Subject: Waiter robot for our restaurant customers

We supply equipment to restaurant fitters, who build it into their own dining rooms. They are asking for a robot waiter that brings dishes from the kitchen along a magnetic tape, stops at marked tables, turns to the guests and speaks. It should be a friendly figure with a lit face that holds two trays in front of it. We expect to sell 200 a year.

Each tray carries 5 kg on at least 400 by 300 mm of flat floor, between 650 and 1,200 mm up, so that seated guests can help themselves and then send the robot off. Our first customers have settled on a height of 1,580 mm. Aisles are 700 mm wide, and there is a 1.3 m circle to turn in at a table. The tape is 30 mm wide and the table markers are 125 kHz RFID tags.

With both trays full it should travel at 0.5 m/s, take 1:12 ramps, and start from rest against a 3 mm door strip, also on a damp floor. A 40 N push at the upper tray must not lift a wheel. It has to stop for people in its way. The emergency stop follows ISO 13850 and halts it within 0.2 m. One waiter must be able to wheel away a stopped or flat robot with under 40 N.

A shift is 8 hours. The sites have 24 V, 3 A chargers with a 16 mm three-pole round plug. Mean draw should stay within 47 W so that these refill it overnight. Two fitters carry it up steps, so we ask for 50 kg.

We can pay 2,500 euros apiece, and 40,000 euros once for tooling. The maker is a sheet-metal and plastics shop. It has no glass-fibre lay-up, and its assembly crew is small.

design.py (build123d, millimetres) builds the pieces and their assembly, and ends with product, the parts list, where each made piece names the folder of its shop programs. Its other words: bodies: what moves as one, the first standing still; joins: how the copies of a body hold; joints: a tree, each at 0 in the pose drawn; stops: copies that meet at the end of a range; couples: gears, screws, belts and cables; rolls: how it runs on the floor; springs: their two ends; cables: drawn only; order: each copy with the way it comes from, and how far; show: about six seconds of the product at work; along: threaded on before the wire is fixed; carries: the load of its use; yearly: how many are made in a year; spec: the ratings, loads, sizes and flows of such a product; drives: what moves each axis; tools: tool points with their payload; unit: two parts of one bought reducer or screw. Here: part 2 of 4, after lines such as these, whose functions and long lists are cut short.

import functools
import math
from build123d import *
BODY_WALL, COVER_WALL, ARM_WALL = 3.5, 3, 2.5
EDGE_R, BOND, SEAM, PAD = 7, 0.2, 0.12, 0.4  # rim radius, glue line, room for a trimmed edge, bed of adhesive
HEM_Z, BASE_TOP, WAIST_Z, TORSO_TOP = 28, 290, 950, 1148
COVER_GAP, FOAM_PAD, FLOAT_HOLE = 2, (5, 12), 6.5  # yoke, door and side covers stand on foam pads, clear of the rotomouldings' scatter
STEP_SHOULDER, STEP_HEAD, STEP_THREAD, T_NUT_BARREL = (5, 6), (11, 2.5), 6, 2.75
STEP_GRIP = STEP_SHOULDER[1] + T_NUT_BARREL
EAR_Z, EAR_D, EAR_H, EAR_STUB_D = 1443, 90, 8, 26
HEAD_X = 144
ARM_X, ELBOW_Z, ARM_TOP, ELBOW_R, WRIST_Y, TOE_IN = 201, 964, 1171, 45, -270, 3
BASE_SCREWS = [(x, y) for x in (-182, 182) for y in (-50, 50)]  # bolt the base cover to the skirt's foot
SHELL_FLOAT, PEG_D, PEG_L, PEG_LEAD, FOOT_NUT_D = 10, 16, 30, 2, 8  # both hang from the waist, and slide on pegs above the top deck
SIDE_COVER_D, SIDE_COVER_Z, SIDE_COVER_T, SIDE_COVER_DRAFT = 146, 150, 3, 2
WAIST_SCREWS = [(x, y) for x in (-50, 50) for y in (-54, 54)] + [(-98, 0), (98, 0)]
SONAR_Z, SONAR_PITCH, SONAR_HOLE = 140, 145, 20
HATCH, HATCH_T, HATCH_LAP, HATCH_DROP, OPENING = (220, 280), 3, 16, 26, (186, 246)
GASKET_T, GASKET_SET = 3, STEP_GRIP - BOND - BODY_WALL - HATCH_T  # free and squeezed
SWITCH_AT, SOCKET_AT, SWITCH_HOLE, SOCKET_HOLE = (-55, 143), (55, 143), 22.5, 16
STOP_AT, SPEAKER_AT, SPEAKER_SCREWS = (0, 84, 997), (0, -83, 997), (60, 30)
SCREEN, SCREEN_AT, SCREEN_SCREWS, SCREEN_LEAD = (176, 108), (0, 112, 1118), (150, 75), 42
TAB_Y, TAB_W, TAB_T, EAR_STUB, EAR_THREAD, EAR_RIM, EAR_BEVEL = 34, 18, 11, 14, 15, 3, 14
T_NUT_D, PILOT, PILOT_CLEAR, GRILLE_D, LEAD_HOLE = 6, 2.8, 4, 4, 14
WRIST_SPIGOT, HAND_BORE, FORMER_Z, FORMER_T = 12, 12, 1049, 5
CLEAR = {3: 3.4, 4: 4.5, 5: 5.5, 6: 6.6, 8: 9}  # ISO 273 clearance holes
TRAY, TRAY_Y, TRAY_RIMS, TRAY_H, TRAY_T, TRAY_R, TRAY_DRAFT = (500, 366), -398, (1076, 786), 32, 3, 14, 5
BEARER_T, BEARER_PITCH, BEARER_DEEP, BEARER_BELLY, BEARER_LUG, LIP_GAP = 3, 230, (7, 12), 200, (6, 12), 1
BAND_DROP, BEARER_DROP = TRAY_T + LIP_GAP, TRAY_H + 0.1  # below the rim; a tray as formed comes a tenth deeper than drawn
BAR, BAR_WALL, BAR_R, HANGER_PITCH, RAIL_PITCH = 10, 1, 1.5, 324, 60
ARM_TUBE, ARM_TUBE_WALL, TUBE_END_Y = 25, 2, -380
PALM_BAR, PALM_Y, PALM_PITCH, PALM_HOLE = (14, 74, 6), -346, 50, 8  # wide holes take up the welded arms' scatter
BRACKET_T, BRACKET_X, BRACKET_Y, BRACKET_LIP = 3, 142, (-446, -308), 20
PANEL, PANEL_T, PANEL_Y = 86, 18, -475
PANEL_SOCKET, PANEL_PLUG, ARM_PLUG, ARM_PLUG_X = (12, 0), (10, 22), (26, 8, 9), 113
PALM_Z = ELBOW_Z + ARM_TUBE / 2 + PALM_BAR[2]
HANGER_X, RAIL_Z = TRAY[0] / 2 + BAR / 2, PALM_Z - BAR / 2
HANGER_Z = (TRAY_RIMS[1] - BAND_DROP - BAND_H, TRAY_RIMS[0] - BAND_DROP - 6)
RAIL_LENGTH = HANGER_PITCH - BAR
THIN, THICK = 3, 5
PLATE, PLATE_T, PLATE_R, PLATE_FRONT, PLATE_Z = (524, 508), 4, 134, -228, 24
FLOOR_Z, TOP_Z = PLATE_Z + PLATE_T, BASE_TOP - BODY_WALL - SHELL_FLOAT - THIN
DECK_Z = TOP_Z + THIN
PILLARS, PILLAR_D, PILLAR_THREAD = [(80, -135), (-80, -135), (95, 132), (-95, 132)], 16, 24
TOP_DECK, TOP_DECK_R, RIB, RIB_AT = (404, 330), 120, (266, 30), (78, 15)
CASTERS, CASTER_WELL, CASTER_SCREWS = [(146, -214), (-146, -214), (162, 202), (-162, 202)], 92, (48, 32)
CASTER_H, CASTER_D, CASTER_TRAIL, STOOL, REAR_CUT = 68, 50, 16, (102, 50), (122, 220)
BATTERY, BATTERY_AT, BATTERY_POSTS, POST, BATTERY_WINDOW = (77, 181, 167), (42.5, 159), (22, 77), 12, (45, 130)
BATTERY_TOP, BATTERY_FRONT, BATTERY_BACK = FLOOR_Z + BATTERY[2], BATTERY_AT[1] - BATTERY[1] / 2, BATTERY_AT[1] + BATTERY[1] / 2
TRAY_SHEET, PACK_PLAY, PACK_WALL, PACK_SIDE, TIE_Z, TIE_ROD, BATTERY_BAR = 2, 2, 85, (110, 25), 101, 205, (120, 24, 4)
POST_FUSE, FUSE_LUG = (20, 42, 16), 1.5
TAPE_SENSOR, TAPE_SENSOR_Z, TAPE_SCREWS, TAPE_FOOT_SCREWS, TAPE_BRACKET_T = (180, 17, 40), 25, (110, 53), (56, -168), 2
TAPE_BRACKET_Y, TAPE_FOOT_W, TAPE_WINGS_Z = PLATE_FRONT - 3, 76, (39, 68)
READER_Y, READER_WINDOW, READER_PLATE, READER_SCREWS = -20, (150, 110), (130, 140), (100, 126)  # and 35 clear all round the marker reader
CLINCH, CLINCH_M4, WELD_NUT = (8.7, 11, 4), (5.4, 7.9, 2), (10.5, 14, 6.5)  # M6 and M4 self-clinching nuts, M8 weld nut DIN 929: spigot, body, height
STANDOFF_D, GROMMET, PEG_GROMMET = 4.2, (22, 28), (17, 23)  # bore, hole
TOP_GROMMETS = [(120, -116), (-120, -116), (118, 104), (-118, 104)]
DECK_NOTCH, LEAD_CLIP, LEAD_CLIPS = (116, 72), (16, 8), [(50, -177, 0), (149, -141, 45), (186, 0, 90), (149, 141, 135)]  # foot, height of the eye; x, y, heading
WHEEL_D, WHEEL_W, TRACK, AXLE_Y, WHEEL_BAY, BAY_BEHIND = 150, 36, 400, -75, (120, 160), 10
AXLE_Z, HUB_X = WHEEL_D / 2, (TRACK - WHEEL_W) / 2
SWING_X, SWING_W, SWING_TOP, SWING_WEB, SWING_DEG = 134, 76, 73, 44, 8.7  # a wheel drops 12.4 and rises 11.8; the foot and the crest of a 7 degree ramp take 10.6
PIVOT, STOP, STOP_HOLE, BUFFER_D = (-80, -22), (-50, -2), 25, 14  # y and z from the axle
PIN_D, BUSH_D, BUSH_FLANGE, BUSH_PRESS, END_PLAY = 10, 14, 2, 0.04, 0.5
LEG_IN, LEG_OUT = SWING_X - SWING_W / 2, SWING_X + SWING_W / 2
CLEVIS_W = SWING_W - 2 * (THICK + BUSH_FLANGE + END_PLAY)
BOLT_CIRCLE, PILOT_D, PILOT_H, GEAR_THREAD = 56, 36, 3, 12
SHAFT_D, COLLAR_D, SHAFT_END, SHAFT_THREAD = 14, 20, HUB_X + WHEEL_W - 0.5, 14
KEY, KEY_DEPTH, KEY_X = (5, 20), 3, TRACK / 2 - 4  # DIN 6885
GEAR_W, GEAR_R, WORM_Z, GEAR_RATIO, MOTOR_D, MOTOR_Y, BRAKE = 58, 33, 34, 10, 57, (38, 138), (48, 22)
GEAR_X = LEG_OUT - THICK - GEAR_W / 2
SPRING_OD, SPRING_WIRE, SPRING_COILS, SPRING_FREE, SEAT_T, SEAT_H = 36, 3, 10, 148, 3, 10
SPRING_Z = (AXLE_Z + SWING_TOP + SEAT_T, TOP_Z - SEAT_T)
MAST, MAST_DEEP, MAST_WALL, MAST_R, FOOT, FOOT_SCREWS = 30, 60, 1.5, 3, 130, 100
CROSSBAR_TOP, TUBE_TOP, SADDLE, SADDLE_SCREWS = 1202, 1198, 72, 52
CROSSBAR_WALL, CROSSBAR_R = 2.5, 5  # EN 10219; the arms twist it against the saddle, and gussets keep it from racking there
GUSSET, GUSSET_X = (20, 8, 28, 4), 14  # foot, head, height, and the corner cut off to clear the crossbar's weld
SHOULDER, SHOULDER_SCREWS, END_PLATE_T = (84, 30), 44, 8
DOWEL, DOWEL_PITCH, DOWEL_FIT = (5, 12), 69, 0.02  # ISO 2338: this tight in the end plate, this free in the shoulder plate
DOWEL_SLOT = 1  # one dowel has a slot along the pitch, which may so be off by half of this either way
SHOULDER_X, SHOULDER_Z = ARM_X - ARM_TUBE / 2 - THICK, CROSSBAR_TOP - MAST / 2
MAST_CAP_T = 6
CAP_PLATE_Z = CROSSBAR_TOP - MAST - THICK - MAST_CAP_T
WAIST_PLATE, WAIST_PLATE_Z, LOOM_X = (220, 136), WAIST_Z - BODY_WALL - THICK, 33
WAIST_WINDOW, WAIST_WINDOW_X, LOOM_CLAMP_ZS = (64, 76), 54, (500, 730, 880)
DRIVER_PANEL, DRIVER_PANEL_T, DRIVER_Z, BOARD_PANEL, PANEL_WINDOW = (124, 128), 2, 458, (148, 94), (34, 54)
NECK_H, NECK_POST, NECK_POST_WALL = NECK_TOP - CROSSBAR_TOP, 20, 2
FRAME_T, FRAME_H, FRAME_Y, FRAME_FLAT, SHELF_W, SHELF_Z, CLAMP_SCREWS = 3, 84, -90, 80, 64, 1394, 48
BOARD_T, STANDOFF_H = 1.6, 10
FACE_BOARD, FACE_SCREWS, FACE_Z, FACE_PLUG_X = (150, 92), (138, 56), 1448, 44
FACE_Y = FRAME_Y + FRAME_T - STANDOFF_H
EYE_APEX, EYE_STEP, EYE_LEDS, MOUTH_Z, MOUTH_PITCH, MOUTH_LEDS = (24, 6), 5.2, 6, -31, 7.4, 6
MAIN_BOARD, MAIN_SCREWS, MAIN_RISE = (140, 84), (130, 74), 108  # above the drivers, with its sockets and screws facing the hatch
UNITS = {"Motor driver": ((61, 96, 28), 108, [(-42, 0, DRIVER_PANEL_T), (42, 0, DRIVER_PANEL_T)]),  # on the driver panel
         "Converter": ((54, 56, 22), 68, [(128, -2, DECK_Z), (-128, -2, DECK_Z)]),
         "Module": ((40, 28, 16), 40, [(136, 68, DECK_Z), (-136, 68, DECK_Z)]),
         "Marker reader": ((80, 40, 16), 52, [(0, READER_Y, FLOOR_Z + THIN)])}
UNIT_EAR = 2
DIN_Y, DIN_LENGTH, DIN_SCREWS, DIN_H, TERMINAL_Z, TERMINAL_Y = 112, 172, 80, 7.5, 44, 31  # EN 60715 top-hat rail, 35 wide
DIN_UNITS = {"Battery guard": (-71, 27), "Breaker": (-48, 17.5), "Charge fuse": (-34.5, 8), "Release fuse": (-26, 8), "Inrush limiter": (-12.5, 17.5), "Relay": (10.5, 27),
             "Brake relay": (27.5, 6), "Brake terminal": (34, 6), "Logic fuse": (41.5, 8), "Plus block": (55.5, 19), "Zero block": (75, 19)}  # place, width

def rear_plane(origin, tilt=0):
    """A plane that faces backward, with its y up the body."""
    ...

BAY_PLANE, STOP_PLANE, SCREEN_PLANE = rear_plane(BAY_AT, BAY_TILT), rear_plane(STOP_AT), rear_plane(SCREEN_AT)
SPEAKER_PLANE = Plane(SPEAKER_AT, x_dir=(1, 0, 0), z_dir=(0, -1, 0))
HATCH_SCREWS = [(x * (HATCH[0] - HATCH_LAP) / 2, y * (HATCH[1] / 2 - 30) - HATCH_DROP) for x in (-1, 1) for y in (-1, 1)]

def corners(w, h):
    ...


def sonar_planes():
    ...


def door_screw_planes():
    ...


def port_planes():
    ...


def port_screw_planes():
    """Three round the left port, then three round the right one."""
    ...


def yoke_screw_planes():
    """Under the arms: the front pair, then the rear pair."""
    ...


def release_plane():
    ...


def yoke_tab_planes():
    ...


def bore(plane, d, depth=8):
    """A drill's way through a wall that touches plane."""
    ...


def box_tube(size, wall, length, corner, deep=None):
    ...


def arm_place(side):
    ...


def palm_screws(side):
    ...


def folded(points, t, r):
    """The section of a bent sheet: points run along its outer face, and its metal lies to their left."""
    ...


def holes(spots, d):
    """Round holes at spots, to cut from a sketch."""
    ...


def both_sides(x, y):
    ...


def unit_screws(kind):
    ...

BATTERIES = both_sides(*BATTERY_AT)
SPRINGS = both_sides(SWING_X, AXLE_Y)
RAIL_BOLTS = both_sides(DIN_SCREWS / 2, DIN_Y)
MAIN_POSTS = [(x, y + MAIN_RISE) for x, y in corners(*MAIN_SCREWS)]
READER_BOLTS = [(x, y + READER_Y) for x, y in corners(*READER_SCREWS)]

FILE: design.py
def make_battery_bar():
    with BuildPart() as bar:
        with BuildSketch():
            SlotOverall(*BATTERY_BAR[:2])
            Circle(CLEAR[6] / 2, mode=Mode.SUBTRACT)
        extrude(amount=BATTERY_BAR[2])
    return bar.part


def make_sensor_bracket():
    """Aluminium, so that it doesn't bend the tape's field; slots set the sensor's height, and their screws are reached from below, beside the foot."""
    with BuildPart() as bracket:
        section = folded([(TAPE_BRACKET_Y, TAPE_WINGS_Z[1]), (TAPE_BRACKET_Y, FLOOR_Z), (TAPE_FOOT_SCREWS[1] + 12, FLOOR_Z)], TAPE_BRACKET_T, TAPE_BRACKET_T)
        extrude(Plane.YZ * section, amount=TAPE_FOOT_W / 2, both=True)
        with BuildSketch(Plane.XZ.offset(-TAPE_BRACKET_Y)):
            with Locations((0, TAPE_WINGS_Z[0])):
                RectangleRounded(TAPE_SCREWS[0] + 24, TAPE_WINGS_Z[1] - TAPE_WINGS_Z[0], 4, align=(Align.CENTER, Align.MIN))
            with Locations(*both_sides(TAPE_SCREWS[0] / 2, TAPE_SCREWS[1])):
                SlotCenterToCenter(12, CLEAR[4], rotation=90, mode=Mode.SUBTRACT)
        extrude(amount=-TAPE_BRACKET_T)
        with BuildSketch(Plane.XY.offset(FLOOR_Z)):
            add(holes(both_sides(TAPE_FOOT_SCREWS[0] / 2, TAPE_FOOT_SCREWS[1]), CLEAR[3]))
        extrude(amount=TAPE_BRACKET_T, mode=Mode.SUBTRACT)
    return bracket.part


def make_reader_plate():
    """Plastic, across the bottom plate's window."""
    with BuildPart() as plate:
        with BuildSketch():
            with Locations((0, READER_Y)):
                RectangleRounded(*READER_PLATE, 8)
            add(holes(READER_BOLTS + unit_screws("Marker reader"), CLEAR[3]), mode=Mode.SUBTRACT)
        extrude(amount=THIN)
    return plate.part


def turned(profile):
    """A round piece from its (radius, z) corners."""
    with BuildPart() as piece:
        with BuildSketch(Plane.XZ):
            Polygon(*profile, align=None)
        revolve(axis=Axis.Z)
    return piece.part


def ring(bore_d, d, high, z=0.0, edge=0.0):
    r, a, top = d / 2, bore_d / 2, z + high
    return turned([(a, z), (r - edge, z), (r, z + edge), (r, top - edge), (r - edge, top), (a, top)] if edge else [(a, z), (r, z), (r, top), (a, top)])


UP = (Align.CENTER, Align.CENTER, Align.MIN)
DOWN = (Align.CENTER, Align.CENTER, Align.MAX)


def make_pillar():
    with BuildPart() as pillar:
        add(ring(0, PILLAR_D, TOP_Z - FLOOR_Z, edge=0.5))
        with Locations(Plane.XY, Plane((0, 0, TOP_Z - FLOOR_Z), z_dir=(0, 0, -1))):
            Cylinder(8 / 2, PILLAR_THREAD, align=UP, mode=Mode.SUBTRACT)  # M8
            Cylinder(6.8 / 2, PILLAR_THREAD + 4, align=UP, mode=Mode.SUBTRACT)
    return pillar.part


def make_guide_peg():
    """Screwed under the base cover's top; its nose finds a grommet in the top deck."""
    a, r = CLEAR[6] / 2, PEG_D / 2
    return turned([(a, 0), (r - 0.5, 0), (r, 0.5), (r, PEG_L - 3 * PEG_LEAD), (r - PEG_LEAD, PEG_L), (a, PEG_L)])


def make_deck_rib():
    """Stands on edge under the top deck, and takes the mast's moment to the pillars."""
    half, high = RIB[0] / 2, RIB[1]
    with BuildPart() as rib:
        with BuildSketch():
            Polygon((-half, 0), (-half, -high / 2), (high - half, -high), (half - high, -high), (half, -high / 2), (half, 0), align=None)
        extrude(amount=THIN, dir=(0, 0, 1))
    return rib.part


def make_top_deck():
    with BuildPart() as deck:
        with BuildSketch():
            RectangleRounded(*TOP_DECK, TOP_DECK_R)
            with Locations((0, -TOP_DECK[1] / 2)):
                RectangleRounded(DECK_NOTCH[0], 2 * DECK_NOTCH[1], 25, mode=Mode.SUBTRACT)
            add(holes(PILLARS, CLEAR[8]) + holes(TOP_GROMMETS, GROMMET[1]) + holes(BASE_SCREWS, PEG_GROMMET[1]), mode=Mode.SUBTRACT)
            add(holes(SPRINGS, CLEAR[6]) + holes(RAIL_BOLTS, CLINCH_M4[0]) + holes(corners(FOOT_SCREWS, FOOT_SCREWS), WELD_NUT[0]), mode=Mode.SUBTRACT)
            add(holes(unit_screws("Converter") + unit_screws("Module"), 3), mode=Mode.SUBTRACT)  # M3
        extrude(amount=THIN)
    return deck.part


# ================================================================ Drives
BOLTS = [(BOLT_CIRCLE / 2 * math.cos(math.radians(a)), BOLT_CIRCLE / 2 * math.sin(math.radians(a))) for a in (45, 135, 225, 315)]


def make_pivot_bracket():
    """About the axle's place; the pin and the stop screw sit in its ears."""
    half, foot, top = CLEVIS_W / 2, FLOOR_Z - AXLE_Z, STOP[1] + 12
    with BuildPart() as bracket:
        extrude(Plane.XZ * folded([(-half, top), (-half, foot), (half, foot), (half, top)], THICK, THICK), amount=-2 * PIVOT[0], dir=(0, -1, 0))
        with BuildSketch(Plane.YZ) as ear:
            with Locations((PIVOT[0] - 13, foot - 1)):
                Rectangle(STOP[0] - PIVOT[0] + 24, top - foot + 1, align=(Align.MIN, Align.MIN))
            fillet(ear.vertices().group_by(Axis.Y)[-1], 10)
            add(holes([PIVOT], PIN_D) + holes([STOP], 6), mode=Mode.SUBTRACT)  # reamed H7; M6
        extrude(amount=CLEVIS_W, both=True, mode=Mode.INTERSECT)
    return bracket.part


def make_swing_arm():
    """About the axle; two of them and a bridge are welded into a fork, and the gear motor slides in between them from behind."""
    web, nose, top = SWING_WEB / 2, PIVOT[0] - 15, SWING_TOP - THICK
    with BuildPart() as arm:
        with BuildSketch() as leg:
            Polygon((-web, top), (-web - 8, GEAR_R + 8), (nose, PIVOT[1] + 12), (nose, PIVOT[1] - 15), (GEAR_R - 3, 4 - GEAR_R), (GEAR_R - 3, GEAR_R + 8), (web, top), align=None)
            fillet(leg.vertices().sort_by_distance((GEAR_R, -GEAR_R, 0))[0], 10)
            fillet(leg.vertices().group_by(Axis.X)[0], 13)
            Rectangle(GEAR_R, COLLAR_D + 1, align=(Align.MIN, Align.CENTER), mode=Mode.SUBTRACT)
            add(holes([(0, 0)], PILOT_D + 0.3) + holes([STOP], STOP_HOLE) + holes(BOLTS, CLEAR[5]), mode=Mode.SUBTRACT)
            add(holes([PIVOT], BUSH_D), mode=Mode.SUBTRACT)  # reamed H7
        extrude(amount=THICK, dir=(0, 0, 1))
    return arm.part


def make_swing_bridge():
    """Carries the spring's seat; it overhangs the arms by a fillet weld."""
    with BuildPart() as bridge:
        with BuildSketch():
            RectangleRounded(SWING_W + 8, SWING_WEB, 3)
            Circle(CLEAR[6] / 2, mode=Mode.SUBTRACT)
        extrude(amount=THICK)
    return bridge.part


PIN_HEAD, PIN_GROOVE = (14, 3), (8, 1.05)  # DIN 6799, 8
PIN_PLAY = 0.4
PIN_GRIP = SWING_W + 2 * PIN_PLAY


def make_pivot_pin():
    r, groove_end = PIN_D / 2 - 0.02, -PIN_GRIP - PIN_GROOVE[1]
    return turned([(0, PIN_HEAD[1]), (0, groove_end - 3), (r - 0.8, groove_end - 3), (r, groove_end - 2.2), (r, groove_end), (PIN_GROOVE[0] / 2, groove_end), (PIN_GROOVE[0] / 2, -PIN_GRIP),
                   (r, -PIN_GRIP), (r, 0), (PIN_HEAD[0] / 2, 0), (PIN_HEAD[0] / 2, PIN_HEAD[1] - 0.5), (PIN_HEAD[0] / 2 - 0.5, PIN_HEAD[1])])


SEAT_D = SPRING_OD - 2 * SPRING_WIRE - 1


def make_spring_seat():
    r = SPRING_OD / 2 + 0.5
    return turned([(6 / 2, 0), (r, 0), (r, SEAT_T), (SEAT_D / 2, SEAT_T), (SEAT_D / 2, SEAT_H - 3), (SEAT_D / 2 - 2, SEAT_H), (6 / 2, SEAT_H)])  # M6 through


def make_spring():
    return ring(SPRING_OD - 2 * SPRING_WIRE, SPRING_OD, SPRING_Z[1] - SPRING_Z[0])


# ================================================================ Mast, shoulders and head frame
def square_plate(size, pitch, hole_d, t=THICK):
    with BuildPart() as plate:
        with BuildSketch():
            RectangleRounded(size, size, 10)
            add(holes(corners(pitch, pitch), hole_d), mode=Mode.SUBTRACT)
            Circle(5, mode=Mode.SUBTRACT)  # vents the tube
        extrude(amount=t)
    return plate.part


def make_mast_foot():
    return square_plate(FOOT, FOOT_SCREWS, CLEAR[8])


def make_mast_cap():
    return square_plate(SADDLE, SADDLE_SCREWS, 6, MAST_CAP_T)  # M6


def make_saddle():
    return square_plate(SADDLE, SADDLE_SCREWS, CLEAR[6])


def make_saddle_gusset():
    """Stands on the saddle, against the crossbar's side at x = 0."""
    foot, head, high, cut = GUSSET
    with BuildPart() as gusset:
        with BuildSketch():
            Polygon((cut, 0), (foot, 0), (foot, cut), (head, high), (0, high), (0, cut), align=None)
        extrude(amount=THICK / 2, both=True)
    return gusset.part


MAST_LENGTH, CROSSBAR_LENGTH = CAP_PLATE_Z - DECK_Z - THICK, 2 * (SHOULDER_X - END_PLATE_T)


def make_mast():
    return box_tube(MAST, MAST_WALL, MAST_LENGTH, MAST_R, MAST_DEEP)


def make_driver_panel():
    """On the mast's back, behind the hatch: the drivers below, the main board above."""
    with BuildPart() as panel:
        with BuildSketch():
            RectangleRounded(*DRIVER_PANEL, 10)
            with Locations((0, MAIN_RISE)):
                RectangleRounded(*BOARD_PANEL, 8)
            with Locations(*both_sides((MAST + BOARD_PANEL[0]) / 4, MAIN_RISE)):
                RectangleRounded(*PANEL_WINDOW, 8, mode=Mode.SUBTRACT)
            add(holes(unit_screws("Motor driver"), CLINCH_M4[0]) + holes(MAIN_POSTS, STANDOFF_D), mode=Mode.SUBTRACT)
        extrude(amount=DRIVER_PANEL_T)
    return panel.part


def make_crossbar():
    return box_tube(MAST, CROSSBAR_WALL, CROSSBAR_LENGTH, CROSSBAR_R)


def make_waist_plate():
    with BuildPart() as plate:
        with BuildSketch():
            SlotOverall(*WAIST_PLATE)
            RectangleRounded(MAST + 0.4, MAST_DEEP + 0.4, MAST_R, mode=Mode.SUBTRACT)
            with Locations(*both_sides(WAIST_WINDOW_X, 0)):
                RectangleRounded(*WAIST_WINDOW, 20, mode=Mode.SUBTRACT)
            add(holes(WAIST_SCREWS, 5), mode=Mode.SUBTRACT)  # M5; the shells' wider holes take up their shrinkage
        extrude(amount=THICK)
    return plate.part


def make_end_plate():
    with BuildPart() as plate:
        with BuildSketch():
            SlotOverall(*SHOULDER)
            add(holes(both_sides(SHOULDER_SCREWS / 2, 0), 8) + holes([(0, 0)], 10), mode=Mode.SUBTRACT)  # M8; vent
            add(holes(both_sides(DOWEL_PITCH / 2, 0), DOWEL[0] - DOWEL_FIT), mode=Mode.SUBTRACT)  # reamed
        extrude(amount=END_PLATE_T)
    return plate.part


def shoulder_blank():
    with BuildPart() as plate:
        with BuildSketch():
            SlotOverall(*SHOULDER)
            add(holes(both_sides(SHOULDER_SCREWS / 2, 0), CLEAR[8]), mode=Mode.SUBTRACT)
        extrude(amount=THICK)
    return plate.part


def make_shoulder_plate():
    """One dowel places the arm and the other, in a slot, sets it level; two screws clamp it and carry its moment."""
    with BuildPart() as plate:
        add(shoulder_blank())
        with BuildSketch():
            add(holes([(-DOWEL_PITCH / 2, 0)], DOWEL[0] + DOWEL_FIT))  # reamed
            with Locations((DOWEL_PITCH / 2, 0)):
                SlotCenterToCenter(DOWEL_SLOT, DOWEL[0] + DOWEL_FIT)  # milled
        extrude(amount=THICK, mode=Mode.SUBTRACT)
    return plate.part


def make_arm_tube():
    with BuildPart() as tube:
        with BuildLine(Plane.YZ):
            FilletPolyline((0, TUBE_TOP), (0, ELBOW_Z), (TUBE_END_Y, ELBOW_Z), radius=ELBOW_R)
        with BuildSketch(Plane.XY.offset(TUBE_TOP)):
            Circle(ARM_TUBE / 2)
            Circle(ARM_TUBE / 2 - ARM_TUBE_WALL, mode=Mode.SUBTRACT)
        sweep()
    return tube.part


def make_palm_bar():
    with BuildPart() as bar:
        with BuildSketch():
            RectangleRounded(*PALM_BAR[:2], 2)
            add(holes([(0, k * PALM_PITCH / 2) for k in (-1, 1)], 6), mode=Mode.SUBTRACT)  # M6
        extrude(amount=PALM_BAR[2])
    return bar.part


def make_neck_post():
    return ring(NECK_POST - 2 * NECK_POST_WALL, NECK_POST, SHELF_Z - CROSSBAR_TOP)


FACE_POSTS = [(x, z + FACE_Z) for x, z in corners(*FACE_SCREWS)]


def make_head_frame():
    """Carries the face board and both ears, and shuts out the light behind the visor."""
    wing = HEAD_X - EAR_STUB
    cheek = FRAME_Y + wing - FRAME_FLAT
    plan = folded([(-wing, 16), (-wing, cheek), (-FRAME_FLAT, FRAME_Y), (FRAME_FLAT, FRAME_Y), (wing, cheek), (wing, 16)], FRAME_T, FRAME_T)
    with BuildPart() as frame:
        extrude(Plane.XY.offset(EAR_Z) * plan, amount=FRAME_H / 2, both=True)
        extrude(Plane.YZ * folded([(FRAME_Y, EAR_Z), (FRAME_Y, SHELF_Z), (22, SHELF_Z)], FRAME_T, FRAME_T), amount=SHELF_W / 2, both=True)
        with BuildSketch(Plane.XZ.offset(-FRAME_Y)):
            add(holes(FACE_POSTS, STANDOFF_D))
            with Locations(*both_sides(FACE_PLUG_X, FACE_Z + EYE_APEX[1])):
                RectangleRounded(16, 22, 3)
        extrude(amount=-FRAME_T, mode=Mode.SUBTRACT)
        add([bore(Plane((x, 0, SHELF_Z)), CLEAR[5]) for x, _ in both_sides(CLAMP_SCREWS / 2, 0)], mode=Mode.SUBTRACT)
        add(bore(Plane((0, 0, EAR_Z), z_dir=(1, 0, 0)), CLEAR[5], HEAD_X), mode=Mode.SUBTRACT)
    return frame.part


# ================================================================ Boards
def face_lamps():
    """The LEDs of the left eye, the right eye and the mouth, on the face board."""
    eyes = [[(side * (EYE_APEX[0] + abs(k) * EYE_STEP), EYE_APEX[1] + k * EYE_STEP) for k in range(-EYE_LEDS, EYE_LEDS + 1)] for side in (1, -1)]
    return [*eyes, [((k - (MOUTH_LEDS - 1) / 2) * MOUTH_PITCH, MOUTH_Z) for k in range(MOUTH_LEDS)]]


def bare_board(size, screws):
    with BuildPart() as board:
        with BuildSketch():
            RectangleRounded(*size, 3)
            add(holes(corners(*screws), 3.2), mode=Mode.SUBTRACT)
        extrude(amount=BOARD_T)
    return board.part


def make_face_board():
    return bare_board(FACE_BOARD, FACE_SCREWS)


def make_main_board():
    return bare_board(MAIN_BOARD, MAIN_SCREWS)


def make_tyre():
    with BuildPart() as tyre:
        add(ring(WHEEL_D - 22, WHEEL_D, WHEEL_W))
        fillet(tyre.edges().filter_by(GeomType.CIRCLE).group_by(SortBy.RADIUS)[-1], 6)
    return tyre.part


def keyed_bore(d):
    with BuildSketch() as section:
        Circle(d / 2)
        Rectangle(KEY[0], d / 2 + KEY[0] - KEY_DEPTH + 0.3, align=(Align.CENTER, Align.MIN))
    return section.sketch


def make_wheel_core():
    r, web = WHEEL_D / 2 - 11, WHEEL_W / 2
    with BuildPart() as core:
        add(turned([(0, 0), (16, 0), (18, web - 4), (r - 5, web - 4), (r - 4, 0), (r, 0), (r, WHEEL_W), (r - 4, WHEEL_W), (r - 5, web + 4), (18, web + 4), (16, WHEEL_W), (0, WHEEL_W)]))
        extrude(keyed_bore(SHAFT_D), amount=WHEEL_W, mode=Mode.SUBTRACT)
        with PolarLocations(46, 6, 90):
            Hole(12.5)
    return core.part


def make_gearhead():
    """About the output's axis, in the middle of its width; each face has a pilot and four tapped holes."""
    with BuildPart() as case:
        with BuildSketch(Plane.YZ):
            Circle(GEAR_R)
            with Locations((MOTOR_Y[0], WORM_Z)):
                RectangleRounded(MOTOR_Y[0] + 30, MOTOR_D, 4, align=(Align.MAX, Align.CENTER))
        extrude(amount=GEAR_W / 2, both=True)
        add(bore(Plane.YZ, PILOT_D, GEAR_W / 2 + PILOT_H))
        add([bore(Plane.YZ, 48, 9), bore(Plane.YZ, COLLAR_D + 0.1, GEAR_W)], mode=Mode.SUBTRACT)
        add([bore(Plane((side * GEAR_W / 2, y, z), z_dir=(1, 0, 0)), 5, GEAR_THREAD) for side in (1, -1) for y, z in BOLTS], mode=Mode.SUBTRACT)  # M5
        add(Solid.make_cylinder(10, MOTOR_Y[0] + 22, Plane((0, -22, WORM_Z), z_dir=(0, 1, 0))), mode=Mode.SUBTRACT)
    return case.part


def make_gearhead_output():
    """The worm wheel on its shaft, by stations; the shaft runs in the gearhead's own bearings and carries the road wheel."""
    start = GEAR_X - GEAR_W / 2
    with BuildPart() as output:
        add(ring(0, COLLAR_D, HUB_X - start, start, 0.5))
        add(ring(0, SHAFT_D - 0.03, SHAFT_END - start, start, 0.5))
        add(ring(0, 47, 17, GEAR_X - 8.5))
        with Locations((0, 0, SHAFT_END)):
            Cylinder(6 / 2, SHAFT_THREAD, align=DOWN, mode=Mode.SUBTRACT)  # M6
        with BuildSketch(Plane((0, SHAFT_D / 2 - KEY_DEPTH, KEY_X), x_dir=(0, 0, 1), z_dir=(0, 1, 0))):
            SlotOverall(KEY[1], KEY[0])
        extrude(amount=KEY[0], mode=Mode.SUBTRACT)
    return output.part


MOTOR_L, ENCODER = MOTOR_Y[1] - MOTOR_Y[0], (44, 18)


def make_motor_stator():
    r = MOTOR_D / 2
    with BuildPart() as stator:
        add(turned([(4.05, 0), (r, 0), (r, MOTOR_L - 2), (r - 2, MOTOR_L), (4.05, MOTOR_L), (4.05, MOTOR_L - 14), (14, MOTOR_L - 14), (14, 14), (4.05, 14)]))
        with BuildSketch():
            RectangleRounded(MOTOR_D, MOTOR_D, 6)
            Circle(r - 4, mode=Mode.SUBTRACT)
        extrude(amount=8)
    return stator.part


def make_motor_rotor():
    """Magnets, shaft and worm."""
    worm = -MOTOR_Y[0]
    return turned([(0, worm - 20), (9.5, worm - 20), (9.5, worm + 18), (4, worm + 18), (4, 16), (13.5, 16), (13.5, MOTOR_L - 16), (4, MOTOR_L - 16), (4, MOTOR_L + BRAKE[1] + 12), (0, MOTOR_L + BRAKE[1] + 12)])


def make_brake():
    """Its spring shuts it when the 24 V is cut."""
    return ring(8.2, *BRAKE, edge=1)


def make_encoder():
    r, high = ENCODER[0] / 2, ENCODER[1]
    return turned([(4.1, 0), (r, 0), (r, high - 2), (r - 2, high), (0, high), (0, 13), (4.1, 13)])


def make_key():
    with BuildPart() as key:
        with BuildSketch(Plane.ZX):
            SlotOverall(KEY[1], KEY[0])
        extrude(amount=KEY[0])
    return key.part


def make_pivot_bush():
    r = (BUSH_D + BUSH_PRESS) / 2  # s7
    return turned([(PIN_D / 2, -BUSH_FLANGE), (10, -BUSH_FLANGE), (10, 0), (r, 0), (r, THICK - 0.4), (r - 0.4, THICK), (PIN_D / 2, THICK)])


STOP_SHOULDER, STOP_THREAD, CASTER_PLATE_T = 10, 11, 2.5
FORK_Z = CASTER_H - 13.5


def make_buffer():
    return ring(8, BUFFER_D, STOP_SHOULDER)


def make_stop_screw():
    with BuildPart() as screw:
        add(turned([(0, -STOP_SHOULDER - STOP_THREAD), (3, -STOP_SHOULDER - STOP_THREAD), (3, -STOP_SHOULDER), (4, -STOP_SHOULDER), (4, 0), (6.5, 0), (6.5, 5.5), (0, 5.5)]))
        extrude(hexagon(4, 5.5), amount=-3.3, mode=Mode.SUBTRACT)
    return screw.part


def make_caster_plate():
    with BuildPart() as plate:
        with BuildSketch(Plane.XY.offset(CASTER_H)):
            RectangleRounded(CASTER_SCREWS[0] + 14, CASTER_SCREWS[1] + 14, 6)
            add(holes(corners(*CASTER_SCREWS), CLEAR[6]), mode=Mode.SUBTRACT)
        extrude(amount=-CASTER_PLATE_T)
        add(ring(0, 44, 5, CASTER_H - CASTER_PLATE_T - 5))
        add(turned([(r, FORK_Z + z) for r, z in ((0, -2), (9, -2), (9, -0.1), (5, -0.1), (5, 6.5), (0, 6.5))]))  # king pin
    return plate.part


def make_caster_fork():
    axle = (CASTER_TRAIL, CASTER_D / 2)
    with BuildPart() as fork:
        add(ring(10.1, 42, 5.9, FORK_Z))
        with BuildSketch(Plane.YZ) as cheek:
            Polygon((-13, FORK_Z + 1.5), (axle[0] - 9, axle[1] - 9), (axle[0] + 10, axle[1] - 9), (axle[0] + 10, axle[1] + 12), (13, FORK_Z + 1.5), align=None)
            fillet(cheek.vertices().group_by(Axis.Y)[0], 8)
        extrude(amount=14, both=True)
        Box(23, 100, 2 * FORK_Z, mode=Mode.SUBTRACT)
        add(bore(Plane.XY.offset(FORK_Z), 10.1), mode=Mode.SUBTRACT)
        add(bore(Plane((0, *axle), z_dir=(1, 0, 0)), 8, 16.5))
    return fork.part


def make_caster_wheel():
    r = CASTER_D / 2
    with BuildPart() as wheel:
        add(turned([(4.05, -11.3), (9, -11.3), (10, -6), (17, -6), (18, -10), (r, -10), (r, 10), (18, 10), (17, 6), (10, 6), (9, 11.3), (4.05, 11.3)]))
        fillet(wheel.edges().filter_by(GeomType.CIRCLE).group_by(SortBy.RADIUS)[-1], 5)
    return wheel.part


def make_battery():
    with BuildPart() as battery:
        with BuildSketch():
            RectangleRounded(*BATTERY[:2], 4)
        extrude(amount=BATTERY[2])
        with Locations(*((x, y, BATTERY[2]) for x, y in both_sides(*BATTERY_POSTS))):
            Box(POST, POST, POST, align=UP)
        add([bore(Plane((x, y, BATTERY[2] + POST / 2), z_dir=(0, 1, 0)), 5, POST) for x, y in both_sides(*BATTERY_POSTS)], mode=Mode.SUBTRACT)  # M5
    return battery.part


def make_fuse_holder():
    """About its battery; it lies between the posts, and its lug is bolted to the plus post."""
    x, y = -BATTERY_POSTS[0], BATTERY_POSTS[1] + POST / 2
    with BuildPart() as holder:
        with Locations((0, y + FUSE_LUG, BATTERY[2])):
            Box(*POST_FUSE, align=(Align.CENTER, Align.MAX, Align.MIN))
        with Locations((0, y, BATTERY[2] + POST / 2)):
            Box(POST / 2 - x, FUSE_LUG, POST - 1, align=(Align.MAX, Align.MIN, Align.CENTER))
        add(bore(Plane((x, y, BATTERY[2] + POST / 2), z_dir=(0, 1, 0)), CLEAR[5]), mode=Mode.SUBTRACT)
    return holder.part


def boxed_unit(kind, fins=0, screw_d=3):
    """A case with a screw ear at each end."""
    (w, length, high), pitch, _ = UNITS[kind]
    with BuildPart() as unit:
        with BuildSketch():
            RectangleRounded(w, length, 3)
        extrude(amount=high)
        with BuildSketch():
            SlotCenterToCenter(pitch, 13, rotation=90)
            add(holes([(0, k * pitch / 2) for k in (-1, 1)], CLEAR[screw_d]), mode=Mode.SUBTRACT)
        extrude(amount=UNIT_EAR)
        if fins:
            with Locations((0, 0, high)), GridLocations(w / (fins + 1), 0, fins, 1):
                Box(3, length, 5, align=DOWN, mode=Mode.SUBTRACT)
    return unit.part


def make_motor_driver():
    return boxed_unit("Motor driver", 7, 4)


def make_converter():
    return boxed_unit("Converter", 6)


def make_module():
    return boxed_unit("Module")


def make_marker_reader():
    return boxed_unit("Marker reader")


def make_tape_sensor():
    with BuildPart() as sensor:
        Box(*TAPE_SENSOR, align=(Align.CENTER, Align.MAX, Align.MIN))
        fillet(sensor.edges().filter_by(Axis.Y), 3)
        add([bore(Plane((x, 0, z - TAPE_SENSOR_Z), z_dir=(0, 1, 0)), 4, 10) for x, z in both_sides(TAPE_SCREWS[0] / 2, TAPE_SCREWS[1])], mode=Mode.SUBTRACT)  # M4
    return sensor.part


SONAR_D, SONAR_L = 16, 24


def make_sonar_sleeve():
    r, grip = SONAR_HOLE / 2, SONAR_D / 2 - 0.25
    return turned([(grip, -10), (r - 0.5, -10), (r + 0.25, -8), (r + 0.25, 0), (r + 2, 0), (r + 1.5, 1.5), (grip, 1.5)])


def make_sonar():
    return ring(0, SONAR_D, SONAR_L, 1.2 - SONAR_L, 0.6)


def make_grommet(size=GROMMET):
    a, r = size[0] / 2, size[1] / 2
    return turned([(a, -2), (r, -2), (r + 0.7, -0.5), (r + 0.7, 0), (r, 0), (r, THIN), (r + 2.5, THIN), (r + 2.5, THIN + 2), (a, THIN + 2)])


def make_din_rail():
    with BuildPart() as rail:
        with BuildSketch(Plane.YZ):
            Polygon((0, 0), (13.5, 0), (13.5, DIN_H - 1), (17.5, DIN_H - 1), (17.5, DIN_H), (12.5, DIN_H), (12.5, 1), (0, 1), align=None)
            mirror(about=Plane.YZ)
        extrude(amount=DIN_LENGTH / 2, both=True)
        with Locations(*both_sides(DIN_SCREWS / 2, 0)):
            Hole(CLEAR[4] / 2)
    return rail.part


def din_unit(name, nose):
    """A housing that clips over the rail, with a terminal on each shoulder."""
    width = DIN_UNITS[name][1]
    with BuildPart() as unit:
        with BuildSketch(Plane.YZ):
            Polygon((0, DIN_H), (17.55, DIN_H), (17.55, DIN_H - 1.05), (17, DIN_H - 1.05), (18, 3), (40, 3), (40, TERMINAL_Z), (22, TERMINAL_Z),
                    (22, TERMINAL_Z + nose), (0, TERMINAL_Z + nose), align=None)
            mirror(about=Plane.YZ)
        extrude(amount=width / 2, both=True)
        if nose > 10:
            with Locations((0, 6, TERMINAL_Z + nose)):
                Box(width - 6, 10, 6, align=UP)
    return unit.part


def make_battery_guard():
    return din_unit("Battery guard", 10)


def make_breaker():
    return din_unit("Breaker", 24)


def make_relay():
    return din_unit("Relay", 22)


def make_inrush_limiter():
    return din_unit("Inrush limiter", 10)


def make_brake_relay():
    return din_unit("Brake relay", 10)


def make_brake_terminal():
    return din_unit("Brake terminal", 6)


def make_fuse_terminal():
    return din_unit("Logic fuse", 10)


def make_terminal_block():
    return din_unit("Plus block", 1)


SWITCH_D, SWITCH_L, SOCKET_D, SOCKET_L, STOP_TRAVEL = 22, 42, 15.8, 18, 4
RELEASE_D, RELEASE_L, RELEASE_TRAVEL = 16, 26, 2


def panel_barrel(d, length, bezel):
    return turned([(0, -length), (d / 2 - 1, -length), (d / 2 - 1, -16), (d / 2, -15), (d / 2, 0), (d / 2 + 4, 0), (d / 2 + 3, bezel), (d / 2 - 3, bezel), (d / 2 - 3, bezel - 2), (0, bezel - 2)])


def make_main_switch():
    with BuildPart() as switch:
        add(panel_barrel(SWITCH_D, SWITCH_L, 3))
        Cylinder(SWITCH_D / 2 - 3.5, 5, align=UP)
    return switch.part


def make_charge_socket():
    return panel_barrel(SOCKET_D, SOCKET_L, 6)


def make_stop_switch():
    with BuildPart() as switch:
        add(panel_barrel(SWITCH_D, SWITCH_L, 10))
        add(ring(0, 12.1, 22, -12), mode=Mode.SUBTRACT)
    return switch.part


def make_stop_button():
    under = 10 + STOP_TRAVEL
    return turned([(0, -6), (6, -6), (6, under), (20, under), (20, under + 5), (14, under + 10), (0, under + 11)])


def make_release_switch():
    with BuildPart() as switch:
        add(panel_barrel(RELEASE_D, RELEASE_L, 3))
        add(ring(0, 8.1, 12, -9), mode=Mode.SUBTRACT)
    return switch.part


def make_release_button():
    """Its own spring returns it, so the brakes can't be left open."""
    under = 3 + RELEASE_TRAVEL
    return turned([(0, -6), (4, -6), (4, under), (9, under), (9, under + 2), (7, under + 3), (0, under + 3.5)])


def panel_nut(d):
    with BuildPart() as nut:
        extrude(hexagon(d + 5, 0), amount=4)
        Hole(d / 2)
    return nut.part


def glazed_case(size, deep, screws, window):
    """A case with tapped holes in its back (z = 0) and a recess for its glass."""
    with BuildPart() as case:
        with BuildSketch():
            RectangleRounded(*size, 4)
        extrude(amount=deep)
        with Locations((0, 0, deep)):
            Box(*window, 1.5, align=DOWN, mode=Mode.SUBTRACT)
        with Locations(*screws):
            Cylinder(4 / 2, 9, align=UP, mode=Mode.SUBTRACT)  # M4
    return case.part


def glass(window, deep):
    with BuildPart() as pane:
        with Locations((0, 0, deep)):
            Box(*window, 1.5, align=DOWN)
    return pane.part


SCREEN_T, SCREEN_GLASS, PANEL_GLASS, PANEL_SCREWS = 16, (154, 86), (76, 76), both_sides(RAIL_PITCH / 2, 0)


def make_screen():
    return glazed_case(SCREEN, SCREEN_T, corners(*SCREEN_SCREWS), SCREEN_GLASS)


def make_touch_panel():
    with BuildPart() as panel:
        add(glazed_case((PANEL, PANEL), PANEL_T, PANEL_SCREWS, PANEL_GLASS))
        with Locations(PANEL_SOCKET):
            Cylinder(8 / 2, 8, align=UP, mode=Mode.SUBTRACT)  # M8 socket, IEC 61076-2-104
    return panel.part


def make_panel_plug():
    r, length = PANEL_PLUG[0] / 2, PANEL_PLUG[1]
    return turned([(0, -6), (3.5, -6), (4, -5.5), (4, 0), (r, 0), (r, length - 8), (2.5, length), (0, length)])

def make_arm_plug():
    """A mated pair, on an adhesive foot at y = 0."""
    with BuildPart() as plug:
        Box(*ARM_PLUG, align=(Align.CENTER, Align.MIN, Align.CENTER))
        with Locations((0, ARM_PLUG[1], 0)):
            Box(12, 2, 4, align=(Align.CENTER, Align.MIN, Align.CENTER))  # latch
    return plug.part


SPEAKER_T = 22


def make_speaker():
    with BuildPart() as speaker:
        with BuildSketch():
            RectangleRounded(SPEAKER_SCREWS[0] + 9, SPEAKER_SCREWS[1] + 9, 6)
            add(holes(corners(*SPEAKER_SCREWS), 3), mode=Mode.SUBTRACT)  # M3
        extrude(amount=5)
        add(turned([(0, 5), (18, 5), (12, 12), (15, 12), (15, SPEAKER_T), (0, SPEAKER_T)]))
        with BuildSketch():
            SlotOverall(54, 30)
        extrude(amount=3, mode=Mode.SUBTRACT)
    return speaker.part


CLAMP_H, CLAMP_SCREW_AT = 22, (14.5, -15)


def make_neck_clamp():
    """A flanged, slit collar for a 20 mm post; its flange's face is z = 0."""
    with BuildPart() as clamp:
        with BuildSketch():
            SlotCenterToCenter(CLAMP_SCREWS, 16)
            add(holes(both_sides(CLAMP_SCREWS / 2, 0), 5), mode=Mode.SUBTRACT)  # M5
        extrude(amount=-8)
        with BuildSketch():
            RectangleRounded(38, 32, 6)
        extrude(amount=-CLAMP_H)
        Hole(NECK_POST / 2)
        with Locations((0, 0, -8)):
            Box(40, 1.5, CLAMP_H, align=(Align.MIN, Align.CENTER, Align.MAX), mode=Mode.SUBTRACT)
            Box(40, 40, 1, align=(Align.MIN, Align.CENTER, Align.MAX), mode=Mode.SUBTRACT)
        x, z = CLAMP_SCREW_AT
        add([Solid.make_cylinder(d / 2, 20, Plane((x, 0, z), z_dir=(0, way, 0))) for d, way in ((CLEAR[4], 1), (4, -1))], mode=Mode.SUBTRACT)  # M4 beyond the slit
    return clamp.part


def make_loom_clamp():
    """Its foot, at x = 0, sticks to the mast."""
    reach = LOOM_X - MAST / 2
    with BuildPart() as clamp:
        with BuildSketch():
            Rectangle(2, MAST - 2 * MAST_R, align=(Align.MIN, Align.CENTER))
            Rectangle(reach, 4, align=(Align.MIN, Align.CENTER))
            with Locations((reach, 0)):
                SlotOverall(48, 12, rotation=90)
                SlotOverall(45, 9, rotation=90, mode=Mode.SUBTRACT)
        extrude(amount=10, both=True)
    return clamp.part


def make_lead_clip():
    """An eye about x, on an adhesive foot."""
    foot, high = LEAD_CLIP
    with BuildPart() as clip:
        with BuildSketch():
            RectangleRounded(foot, foot, 3)
        extrude(amount=2)
        with BuildSketch(Plane.YZ.shift_origin((0, 0, high))):
            RectangleRounded(11, 14, 4)
            RectangleRounded(8, 11, 2.5, mode=Mode.SUBTRACT)
        extrude(amount=2.5, both=True)
    return clip.part


def make_tube_plug():
    """Its ribs are drawn squeezed flat to the tube's bore"""
    inside = BAR - 2 * BAR_WALL
    with BuildPart() as plug:
        for size, corner, amount in ((BAR, BAR_R, 2), (inside, BAR_R - BAR_WALL, -8)):
            with BuildSketch():
                RectangleRounded(size, size, corner)
            extrude(amount=amount)
    return plug.part


# ================================================================ Standard parts
SOCKET_HEAD = {3: (5.5, 2.5), 4: (7, 3), 5: (8.5, 4), 6: (10, 5), 8: (13, 6)}  # head, key
BUTTON_HEAD = {3: (5.7, 1.65, 2), 4: (7.6, 2.2, 2.5), 5: (9.5, 2.75, 3), 6: (10.5, 3.3, 4), 8: (14, 4.4, 5)}  # head, height, key


def hexagon(across, z):
    with BuildSketch(Plane.XY.offset(z)) as flats:
        RegularPolygon(across / 2, 6, major_radius=False)
    return flats.sketch


@functools.cache
def screw(standard):
    kind, size = standard.split()
    d, length = (float(v) for v in size.lstrip("M").split("x"))
    shank = [(0, -length), (d * 0.4, -length), (d / 2, d * 0.1 - length), (d / 2, 0)]
    if kind == "ISO4762":
        (head, key), high = SOCKET_HEAD[d], d
        profile = [*shank, (head / 2, 0), (head / 2, 0.9 * d), (head * 0.45, d)]
    elif kind == "ISO7380":
        head, high, key = BUTTON_HEAD[d]
        profile = [*shank, (head / 2, 0), (head / 2, 0.15 * high), (head * 0.42, 0.62 * high), (key * 0.62, high)]
    else:
        high, key = 2.9, 2.2
        profile = [(0, -length), (0.35, -length), (d / 2, 2.8 - length), (d / 2, 0), (3.3, 0), (3.3, 1.7), (2.25, high)]
    with BuildPart() as piece:
        add(turned([*profile, (0, high)]))
        extrude(hexagon(key, high), amount=-0.55 * high, mode=Mode.SUBTRACT)
    return piece.part


def make_lock_nut():
    with BuildPart() as nut:
        extrude(hexagon(10, 0), amount=5.2)
        Cone(4.7, 4, 7, align=UP)
        Hole(6 / 2)
    return nut.part


def make_nut(d, across, high):
    with BuildPart() as nut:
        extrude(hexagon(across, 0), amount=high)
        Hole(d / 2)
    return nut.part


def make_clinch_nut(d=6, sizes=CLINCH):
    shank, across, high = sizes
    return turned([(d / 2, -0.9), (shank / 2, -0.9), (shank / 2, 0), (across / 2, 0), (across / 2, high), (d / 2, high)])


def make_weld_nut():
    with BuildPart() as nut:
        extrude(hexagon(WELD_NUT[1], 0), amount=WELD_NUT[2])
        add(ring(0, WELD_NUT[0] - 0.1, 0.9, -0.9))
        Hole(8 / 2)
    return nut.part


def make_t_nut(flange=14, d=4, hole=T_NUT_D):
    shank = hole / 2 - 0.05
    return turned([(d / 2, -T_NUT_BARREL), (shank, -T_NUT_BARREL), (shank, 0), (flange / 2, 0), (flange / 2, 2), (d / 2, 2)])


def make_step_screw():
    """An M4 shoulder screw with a wide, low head."""
    (d, shoulder), (head, high), tip = STEP_SHOULDER, STEP_HEAD, -STEP_SHOULDER[1] - STEP_THREAD
    with BuildPart() as piece:
        add(turned([(0, tip), (1.6, tip), (4 / 2, tip + 0.4), (4 / 2, -shoulder), (d / 2, -shoulder), (d / 2, 0), (head / 2, 0), (head / 2, 0.8), (head * 0.4, 1.8), (2, high), (0, high)]))
        extrude(hexagon(2.5, high), amount=-2, mode=Mode.SUBTRACT)
    return piece.part


def make_foam_pad():
    """Drawn a little into the cover that it presses on."""
    return ring(*FOAM_PAD, COVER_GAP + BOND)


def make_dowel():
    r, length = DOWEL[0] / 2, DOWEL[1]
    return turned([(0, 0), (r - 0.5, 0), (r, 0.5), (r, length - 0.5), (r - 0.5, length), (0, length)])


def open_ring(groove, d, t, mouth):
    with BuildPart() as clip:
        add(ring(groove, d, t))
        Box(mouth, d, t, align=(Align.CENTER, Align.MAX, Align.MIN), mode=Mode.SUBTRACT)
    return clip.part


# ================================================================ Places; the left copies come first
SIDES = (1, -1)
ABOVE, BELOW, FRONT, BACK = (0, 0, 1), (0, 0, -1), (0, -1, 0), (0, 1, 0)


def facing(point, way, x_dir=None):
    return Plane(point, x_dir=x_dir, z_dir=way).location


def spread(spots, z, way=ABOVE):
    return [facing((x, y, z), way, (1, 0, 0)) for x, y, *_ in spots]


def outside(plane, spots=((0, 0),), lift=0):
    return [plane.location * Pos(x, y, lift) for x, y in spots]


def inside(plane, wall, spots=((0, 0),)):
    return [place * Rot(180, 0, 0) for place in outside(plane, spots, -wall)]


def on_axles(*stations, spots=((0, 0),), turn=(0, 0, 0)):
    """Local z runs outward along each axle; the keys lie toward the back."""
    return [Location((0, AXLE_Y, AXLE_Z), (0, side * 90, 0)) * Location((x, y, station), turn) for side in SIDES for station in stations for x, y in spots]


def beside_axles(station, spot):
    return [facing((side * station, AXLE_Y + spot[0], AXLE_Z + spot[1]), (side, 0, 0)) for side in SIDES]


def on_motors(y):
    return [facing((side * GEAR_X, AXLE_Y + y, AXLE_Z + WORM_Z), BACK, (1, 0, 0)) for side in SIDES]


def on_unit(kind):
    return [Pos(*spot) for spot in UNITS[kind][2]]


def on_ears(*kinds):
    return [Pos(x, y, z + UNIT_EAR) for kind in kinds for x, y, z in unit_screws(kind)]


HALF_TURN = Location((0, 0, 0), (0, 0, 180))
CASTER_BOLTS = [(x + u, y + v) for x, y in CASTERS for u, v in corners(*CASTER_SCREWS)]
HANGERS = [(x, y + TRAY_Y) for x, y in corners(2 * HANGER_X, HANGER_PITCH)]
PANEL_PLANES = [Plane((side * (HANGER_X + BAR / 2), PANEL_Y, RAIL_Z - RAIL_PITCH / 2), x_dir=ABOVE, z_dir=(side, 0, 0)) for side in SIDES]
FACE_PLANE = Plane((0, FACE_Y, FACE_Z), x_dir=(1, 0, 0), z_dir=FRONT)
DRIVER_PLANE, MAIN_PLANE = rear_plane((0, MAST_DEEP / 2, DRIVER_Z)), rear_plane((0, MAST_DEEP / 2 + STANDOFF_H, DRIVER_Z + MAIN_RISE))
WASHER_T, WAIST_WASHER_T, HEAD_LIFT, STOP_X, TIE_FRONT = 1.6, 1.2, 0.06, SWING_X + CLEVIS_W / 2, BATTERY_FRONT - TRAY_SHEET
POSTS = [Vector(x + u, y + v, BATTERY_TOP + POST / 2) for x, y in BATTERIES for u, v in both_sides(*BATTERY_POSTS)]  # minus and plus of the left battery, then of the right
AT = {
    # chassis
    "Caster stool": spread(CASTERS, FLOOR_Z),
    "Caster": spread(CASTERS, 0),
    "Caster wheel": [facing((x, y + CASTER_TRAIL, CASTER_D / 2), (1, 0, 0)) for x, y in CASTERS],
    "Caster screw": spread(CASTER_BOLTS, CASTER_H - CASTER_PLATE_T, BELOW),
    "Caster nut": spread(CASTER_BOLTS, CASTER_H + THIN),
    "Battery": spread(BATTERIES, FLOOR_Z),
    "Post screw": [facing(post + Vector(0, POST / 2 + k % 2 * FUSE_LUG, 0), BACK) for k, post in enumerate(POSTS)],
    "Tie nut": [facing((0, TIE_FRONT, TIE_Z), FRONT)],
    "Tie rod": [facing((0, TIE_FRONT - CLINCH[2] + TIE_ROD, TIE_Z), BACK)],
    "Battery bar": [facing((0, BATTERY_BACK, TIE_Z), BACK, (1, 0, 0))],
    "Bar nut": [facing((0, BATTERY_BACK + BATTERY_BAR[2], TIE_Z), BACK)],
    "Tape sensor screw": [facing((x, TAPE_BRACKET_Y + TAPE_BRACKET_T, z), BACK) for x, z in both_sides(TAPE_SCREWS[0] / 2, TAPE_SCREWS[1])],
    "Floor screw": spread(both_sides(TAPE_FOOT_SCREWS[0] / 2, TAPE_FOOT_SCREWS[1]), FLOOR_Z + TAPE_BRACKET_T) + spread(READER_BOLTS, FLOOR_Z + THIN),
    "Reader screw": on_ears("Marker reader"),
    "Reader nut": spread(unit_screws("Marker reader"), FLOOR_Z, BELOW),
    "Pillar": spread(PILLARS, FLOOR_Z),
    "Pillar screw": spread(PILLARS, PLATE_Z, BELOW),
    "Deck rib": [facing((side * (RIB_AT[0] + THIN / 2) - THIN / 2, RIB_AT[1], TOP_Z), (1, 0, 0), BACK) for side in SIDES],
    "Deck screw": spread(PILLARS, DECK_Z),
    "Top grommet": spread(TOP_GROMMETS, TOP_Z),
    "Peg grommet": spread(BASE_SCREWS, TOP_Z),
    "Guide peg": spread(BASE_SCREWS, BASE_TOP - BODY_WALL, BELOW),
    "Cover screw": spread(BASE_SCREWS, BASE_TOP - BODY_WALL - PEG_L, BELOW),
    "Cover nut": spread(BASE_SCREWS, BASE_TOP + BODY_WALL),
    "Lead clip": [Location((x, y, BASE_TOP + BODY_WALL), (0, 0, heading)) for x, y, heading in LEAD_CLIPS],
    # drives
    "Pivot bracket": spread(SPRINGS, AXLE_Z),
    "Swing arm": [facing((side * (SWING_X + leg * (SWING_W - THICK) / 2) - THICK / 2, AXLE_Y, AXLE_Z), (1, 0, 0), BACK) for side in SIDES for leg in SIDES],
    "Swing bridge": spread(SPRINGS, AXLE_Z + SWING_TOP - THICK),
    "Pivot bush": [facing((side * (SWING_X + leg * (SWING_W / 2 - THICK)), AXLE_Y + PIVOT[0], AXLE_Z + PIVOT[1]), (side * leg, 0, 0)) for side in SIDES for leg in SIDES],
    "Pivot pin": beside_axles(LEG_OUT + PIN_PLAY, PIVOT),
    "Pivot clip": [facing(place.position, place.z_axis.direction, BELOW) * Rot(0, 0, 90) for place in beside_axles(LEG_IN - PIN_PLAY - 1.025, PIVOT)],
    "Buffer": beside_axles(STOP_X, STOP),
    "Stop screw": beside_axles(STOP_X + STOP_SHOULDER, STOP),
    "Stop nut": [place * Rot(180, 0, 0) for place in beside_axles(STOP_X - THICK, STOP)],
    "Gearhead": spread(both_sides(GEAR_X, AXLE_Y), AXLE_Z),
    "Gearhead output": on_axles(0),
    "Gearhead screw": on_axles(LEG_OUT, spots=BOLTS),
    "Key": on_axles(KEY_X, spots=[(0, SHAFT_D / 2 - KEY_DEPTH)]),
    "Motor": on_motors(MOTOR_Y[0]),
    "Brake": on_motors(MOTOR_Y[1]),
    "Encoder": on_motors(MOTOR_Y[1] + BRAKE[1]),
    "Wheel": on_axles(HUB_X),
    "Wheel washer": on_axles(HUB_X + WHEEL_W),
    "Wheel screw": on_axles(HUB_X + WHEEL_W + WASHER_T),
    "Spring seat": spread(SPRINGS, AXLE_Z + SWING_TOP) + spread(SPRINGS, TOP_Z, BELOW),
    "Seat screw": spread(SPRINGS, AXLE_Z + SWING_TOP - THICK, BELOW) + spread(SPRINGS, DECK_Z),
    "Spring": spread(SPRINGS, SPRING_Z[0]),
    # electrics in the base
    "Unit screw": on_ears("Converter", "Module"),
    "Rail screw": spread(RAIL_BOLTS, DECK_Z + 1),
    "Rail nut": spread(RAIL_BOLTS, TOP_Z, BELOW),
    **{name: [Pos(x, DIN_Y, DECK_Z)] for name, (x, _) in DIN_UNITS.items()},
    "Standoff": outside(DRIVER_PLANE, MAIN_POSTS) + outside(FACE_PLANE, corners(*FACE_SCREWS), -STANDOFF_H),
    "Board screw": outside(MAIN_PLANE, corners(*MAIN_SCREWS), BOARD_T) + outside(FACE_PLANE, corners(*FACE_SCREWS), BOARD_T),
    # mast and arms
    "Mast nut": spread(corners(FOOT_SCREWS, FOOT_SCREWS), TOP_Z, BELOW),
    "Mast screw": spread(corners(FOOT_SCREWS, FOOT_SCREWS), DECK_Z + THICK),
    "Motor driver": [DRIVER_PLANE.location * place for place in on_unit("Motor driver")],
    "Driver screw": [DRIVER_PLANE.location * place for place in on_ears("Motor driver")],
    "Driver nut": inside(DRIVER_PLANE, 0, [spot[:2] for spot in unit_screws("Motor driver")]),
    "Waist washer": spread(WAIST_SCREWS, WAIST_Z + BODY_WALL),
    "Waist screw": spread(WAIST_SCREWS, WAIST_Z + BODY_WALL + WAIST_WASHER_T),
    "Loom clamp": [facing((side * MAST / 2, 0, z), ABOVE, (side, 0, 0)) for side in SIDES for z in LOOM_CLAMP_ZS],
    "Saddle screw": spread(corners(SADDLE_SCREWS, SADDLE_SCREWS), CROSSBAR_TOP - MAST),
    "Saddle gusset": [facing((side * GUSSET_X, way * MAST / 2, CROSSBAR_TOP - MAST), (way, 0, 0), (0, way, 0)) for way in SIDES for side in SIDES],  # the rear pair, then the front pair
    "End plate": [facing((side * CROSSBAR_LENGTH / 2, 0, SHOULDER_Z), (side, 0, 0), BACK) for side in SIDES],
    "Shoulder plate": [facing((side * SHOULDER_X, 0, SHOULDER_Z), (side, 0, 0), BACK) for side in SIDES],
    "Dowel": [facing((side * CROSSBAR_LENGTH / 2, k * DOWEL_PITCH / 2, SHOULDER_Z), (side, 0, 0)) for side in SIDES for k in SIDES],
    "Arm plug": [Pos(side * ARM_PLUG_X, MAST / 2, SHOULDER_Z) for side in SIDES],
    "Shoulder screw": [facing((side * (SHOULDER_X + THICK), k * SHOULDER_SCREWS / 2, SHOULDER_Z), (side, 0, 0)) for side in SIDES for k in SIDES],
    "Arm": [arm_place(side) for side in SIDES],
    "Palm bar": [arm_place(side) * Pos(0, PALM_Y, PALM_Z - PALM_BAR[2]) for side in SIDES],
    "Arm former": [arm_place(side) * Pos(0, 0, FORMER_Z - FORMER_T / 2) for side in SIDES],
    # rack
    "Tray": [Pos(0, TRAY_Y, rim) for rim in TRAY_RIMS],
    "Tray band": [Pos(0, TRAY_Y, rim - BAND_DROP) for rim in TRAY_RIMS],
    "Tray bearer": [facing((0, TRAY_Y + (k * BEARER_PITCH + BEARER_T) / 2, rim - BEARER_DROP), FRONT, (1, 0, 0)) for rim in TRAY_RIMS for k in SIDES],
    "Hanger": spread(HANGERS, HANGER_Z[0]),
    "Tube plug": spread(HANGERS, HANGER_Z[1]) + spread(HANGERS, HANGER_Z[0], BELOW),
    "Side rail": [Location((side * HANGER_X, TRAY_Y - RAIL_LENGTH / 2, RAIL_Z - k * RAIL_PITCH), (-90, 0, 0)) for side in SIDES for k in (0, 1)],
    "Touch panel": [plane.location for plane in PANEL_PLANES],
    "Panel screw": [place for plane in PANEL_PLANES for place in inside(plane, BAR, PANEL_SCREWS)],
    "Panel plug": [place for plane in PANEL_PLANES for place in inside(plane, 0, [PANEL_SOCKET])],
    "Hand washer": [Pos(spot + Vector(0, 0, BRACKET_T)) for side in SIDES for spot in palm_screws(side)],
    "Hand screw": [Pos(spot + Vector(0, 0, BRACKET_T + WASHER_T)) for side in SIDES for spot in palm_screws(side)],
    # on the shells
    **dict.fromkeys(("Sonar sleeve", "Sonar"), [plane.location for plane in sonar_planes()]),
    "Side cover": [plane.location for plane in port_planes()],
    "Port nut": [inside(plane, STEP_GRIP - COVER_GAP - SIDE_COVER_T - HEAD_LIFT)[0] for plane in port_screw_planes()],
    "Port pad": [plane.location for plane in port_screw_planes()],
    "Port screw": [outside(plane, lift=COVER_GAP + SIDE_COVER_T + HEAD_LIFT)[0] for plane in port_screw_planes()],
    "Door nut": [inside(plane, STEP_GRIP - COVER_GAP - COVER_WALL - HEAD_LIFT)[0] for plane in door_screw_planes()],
    "Door pad": [plane.location for plane in door_screw_planes()],
    "Door screw": [outside(plane, lift=COVER_GAP + COVER_WALL + HEAD_LIFT)[0] for plane in door_screw_planes()],
    "Hatch nut": inside(BAY_PLANE, BODY_WALL + BOND, HATCH_SCREWS),
    "Hatch screw": outside(BAY_PLANE, HATCH_SCREWS, GASKET_SET + HATCH_T),
    "Main switch": outside(BAY_PLANE, [SWITCH_AT]),
    "Charge socket": outside(BAY_PLANE, [SOCKET_AT]),
    "Switch nut": inside(BAY_PLANE, BODY_WALL, [SWITCH_AT]) + inside(STOP_PLANE, BODY_WALL + BOND),
    "Socket nut": inside(BAY_PLANE, BODY_WALL, [SOCKET_AT]),
    "Release nut": inside(release_plane(), BODY_WALL + BOND),
    "Speaker": inside(SPEAKER_PLANE, BODY_WALL),
    "Speaker screw": outside(SPEAKER_PLANE, corners(*SPEAKER_SCREWS)),
    "Screen": outside(SCREEN_PLANE, lift=SEAM),
    "Yoke nut": [inside(plane, STEP_GRIP - HEAD_LIFT)[0] for plane in yoke_screw_planes()],
    "Yoke pad": [outside(plane, lift=-COVER_WALL - COVER_GAP)[0] for plane in yoke_screw_planes()],
    "Yoke screw": [outside(plane, lift=HEAD_LIFT)[0] for plane in yoke_screw_planes()],
    "Tab screw": [outside(plane, lift=HEAD_LIFT)[0] for plane in yoke_tab_planes()],
    "Screen screw": inside(SCREEN_PLANE, COVER_WALL, corners(*SCREEN_SCREWS)),
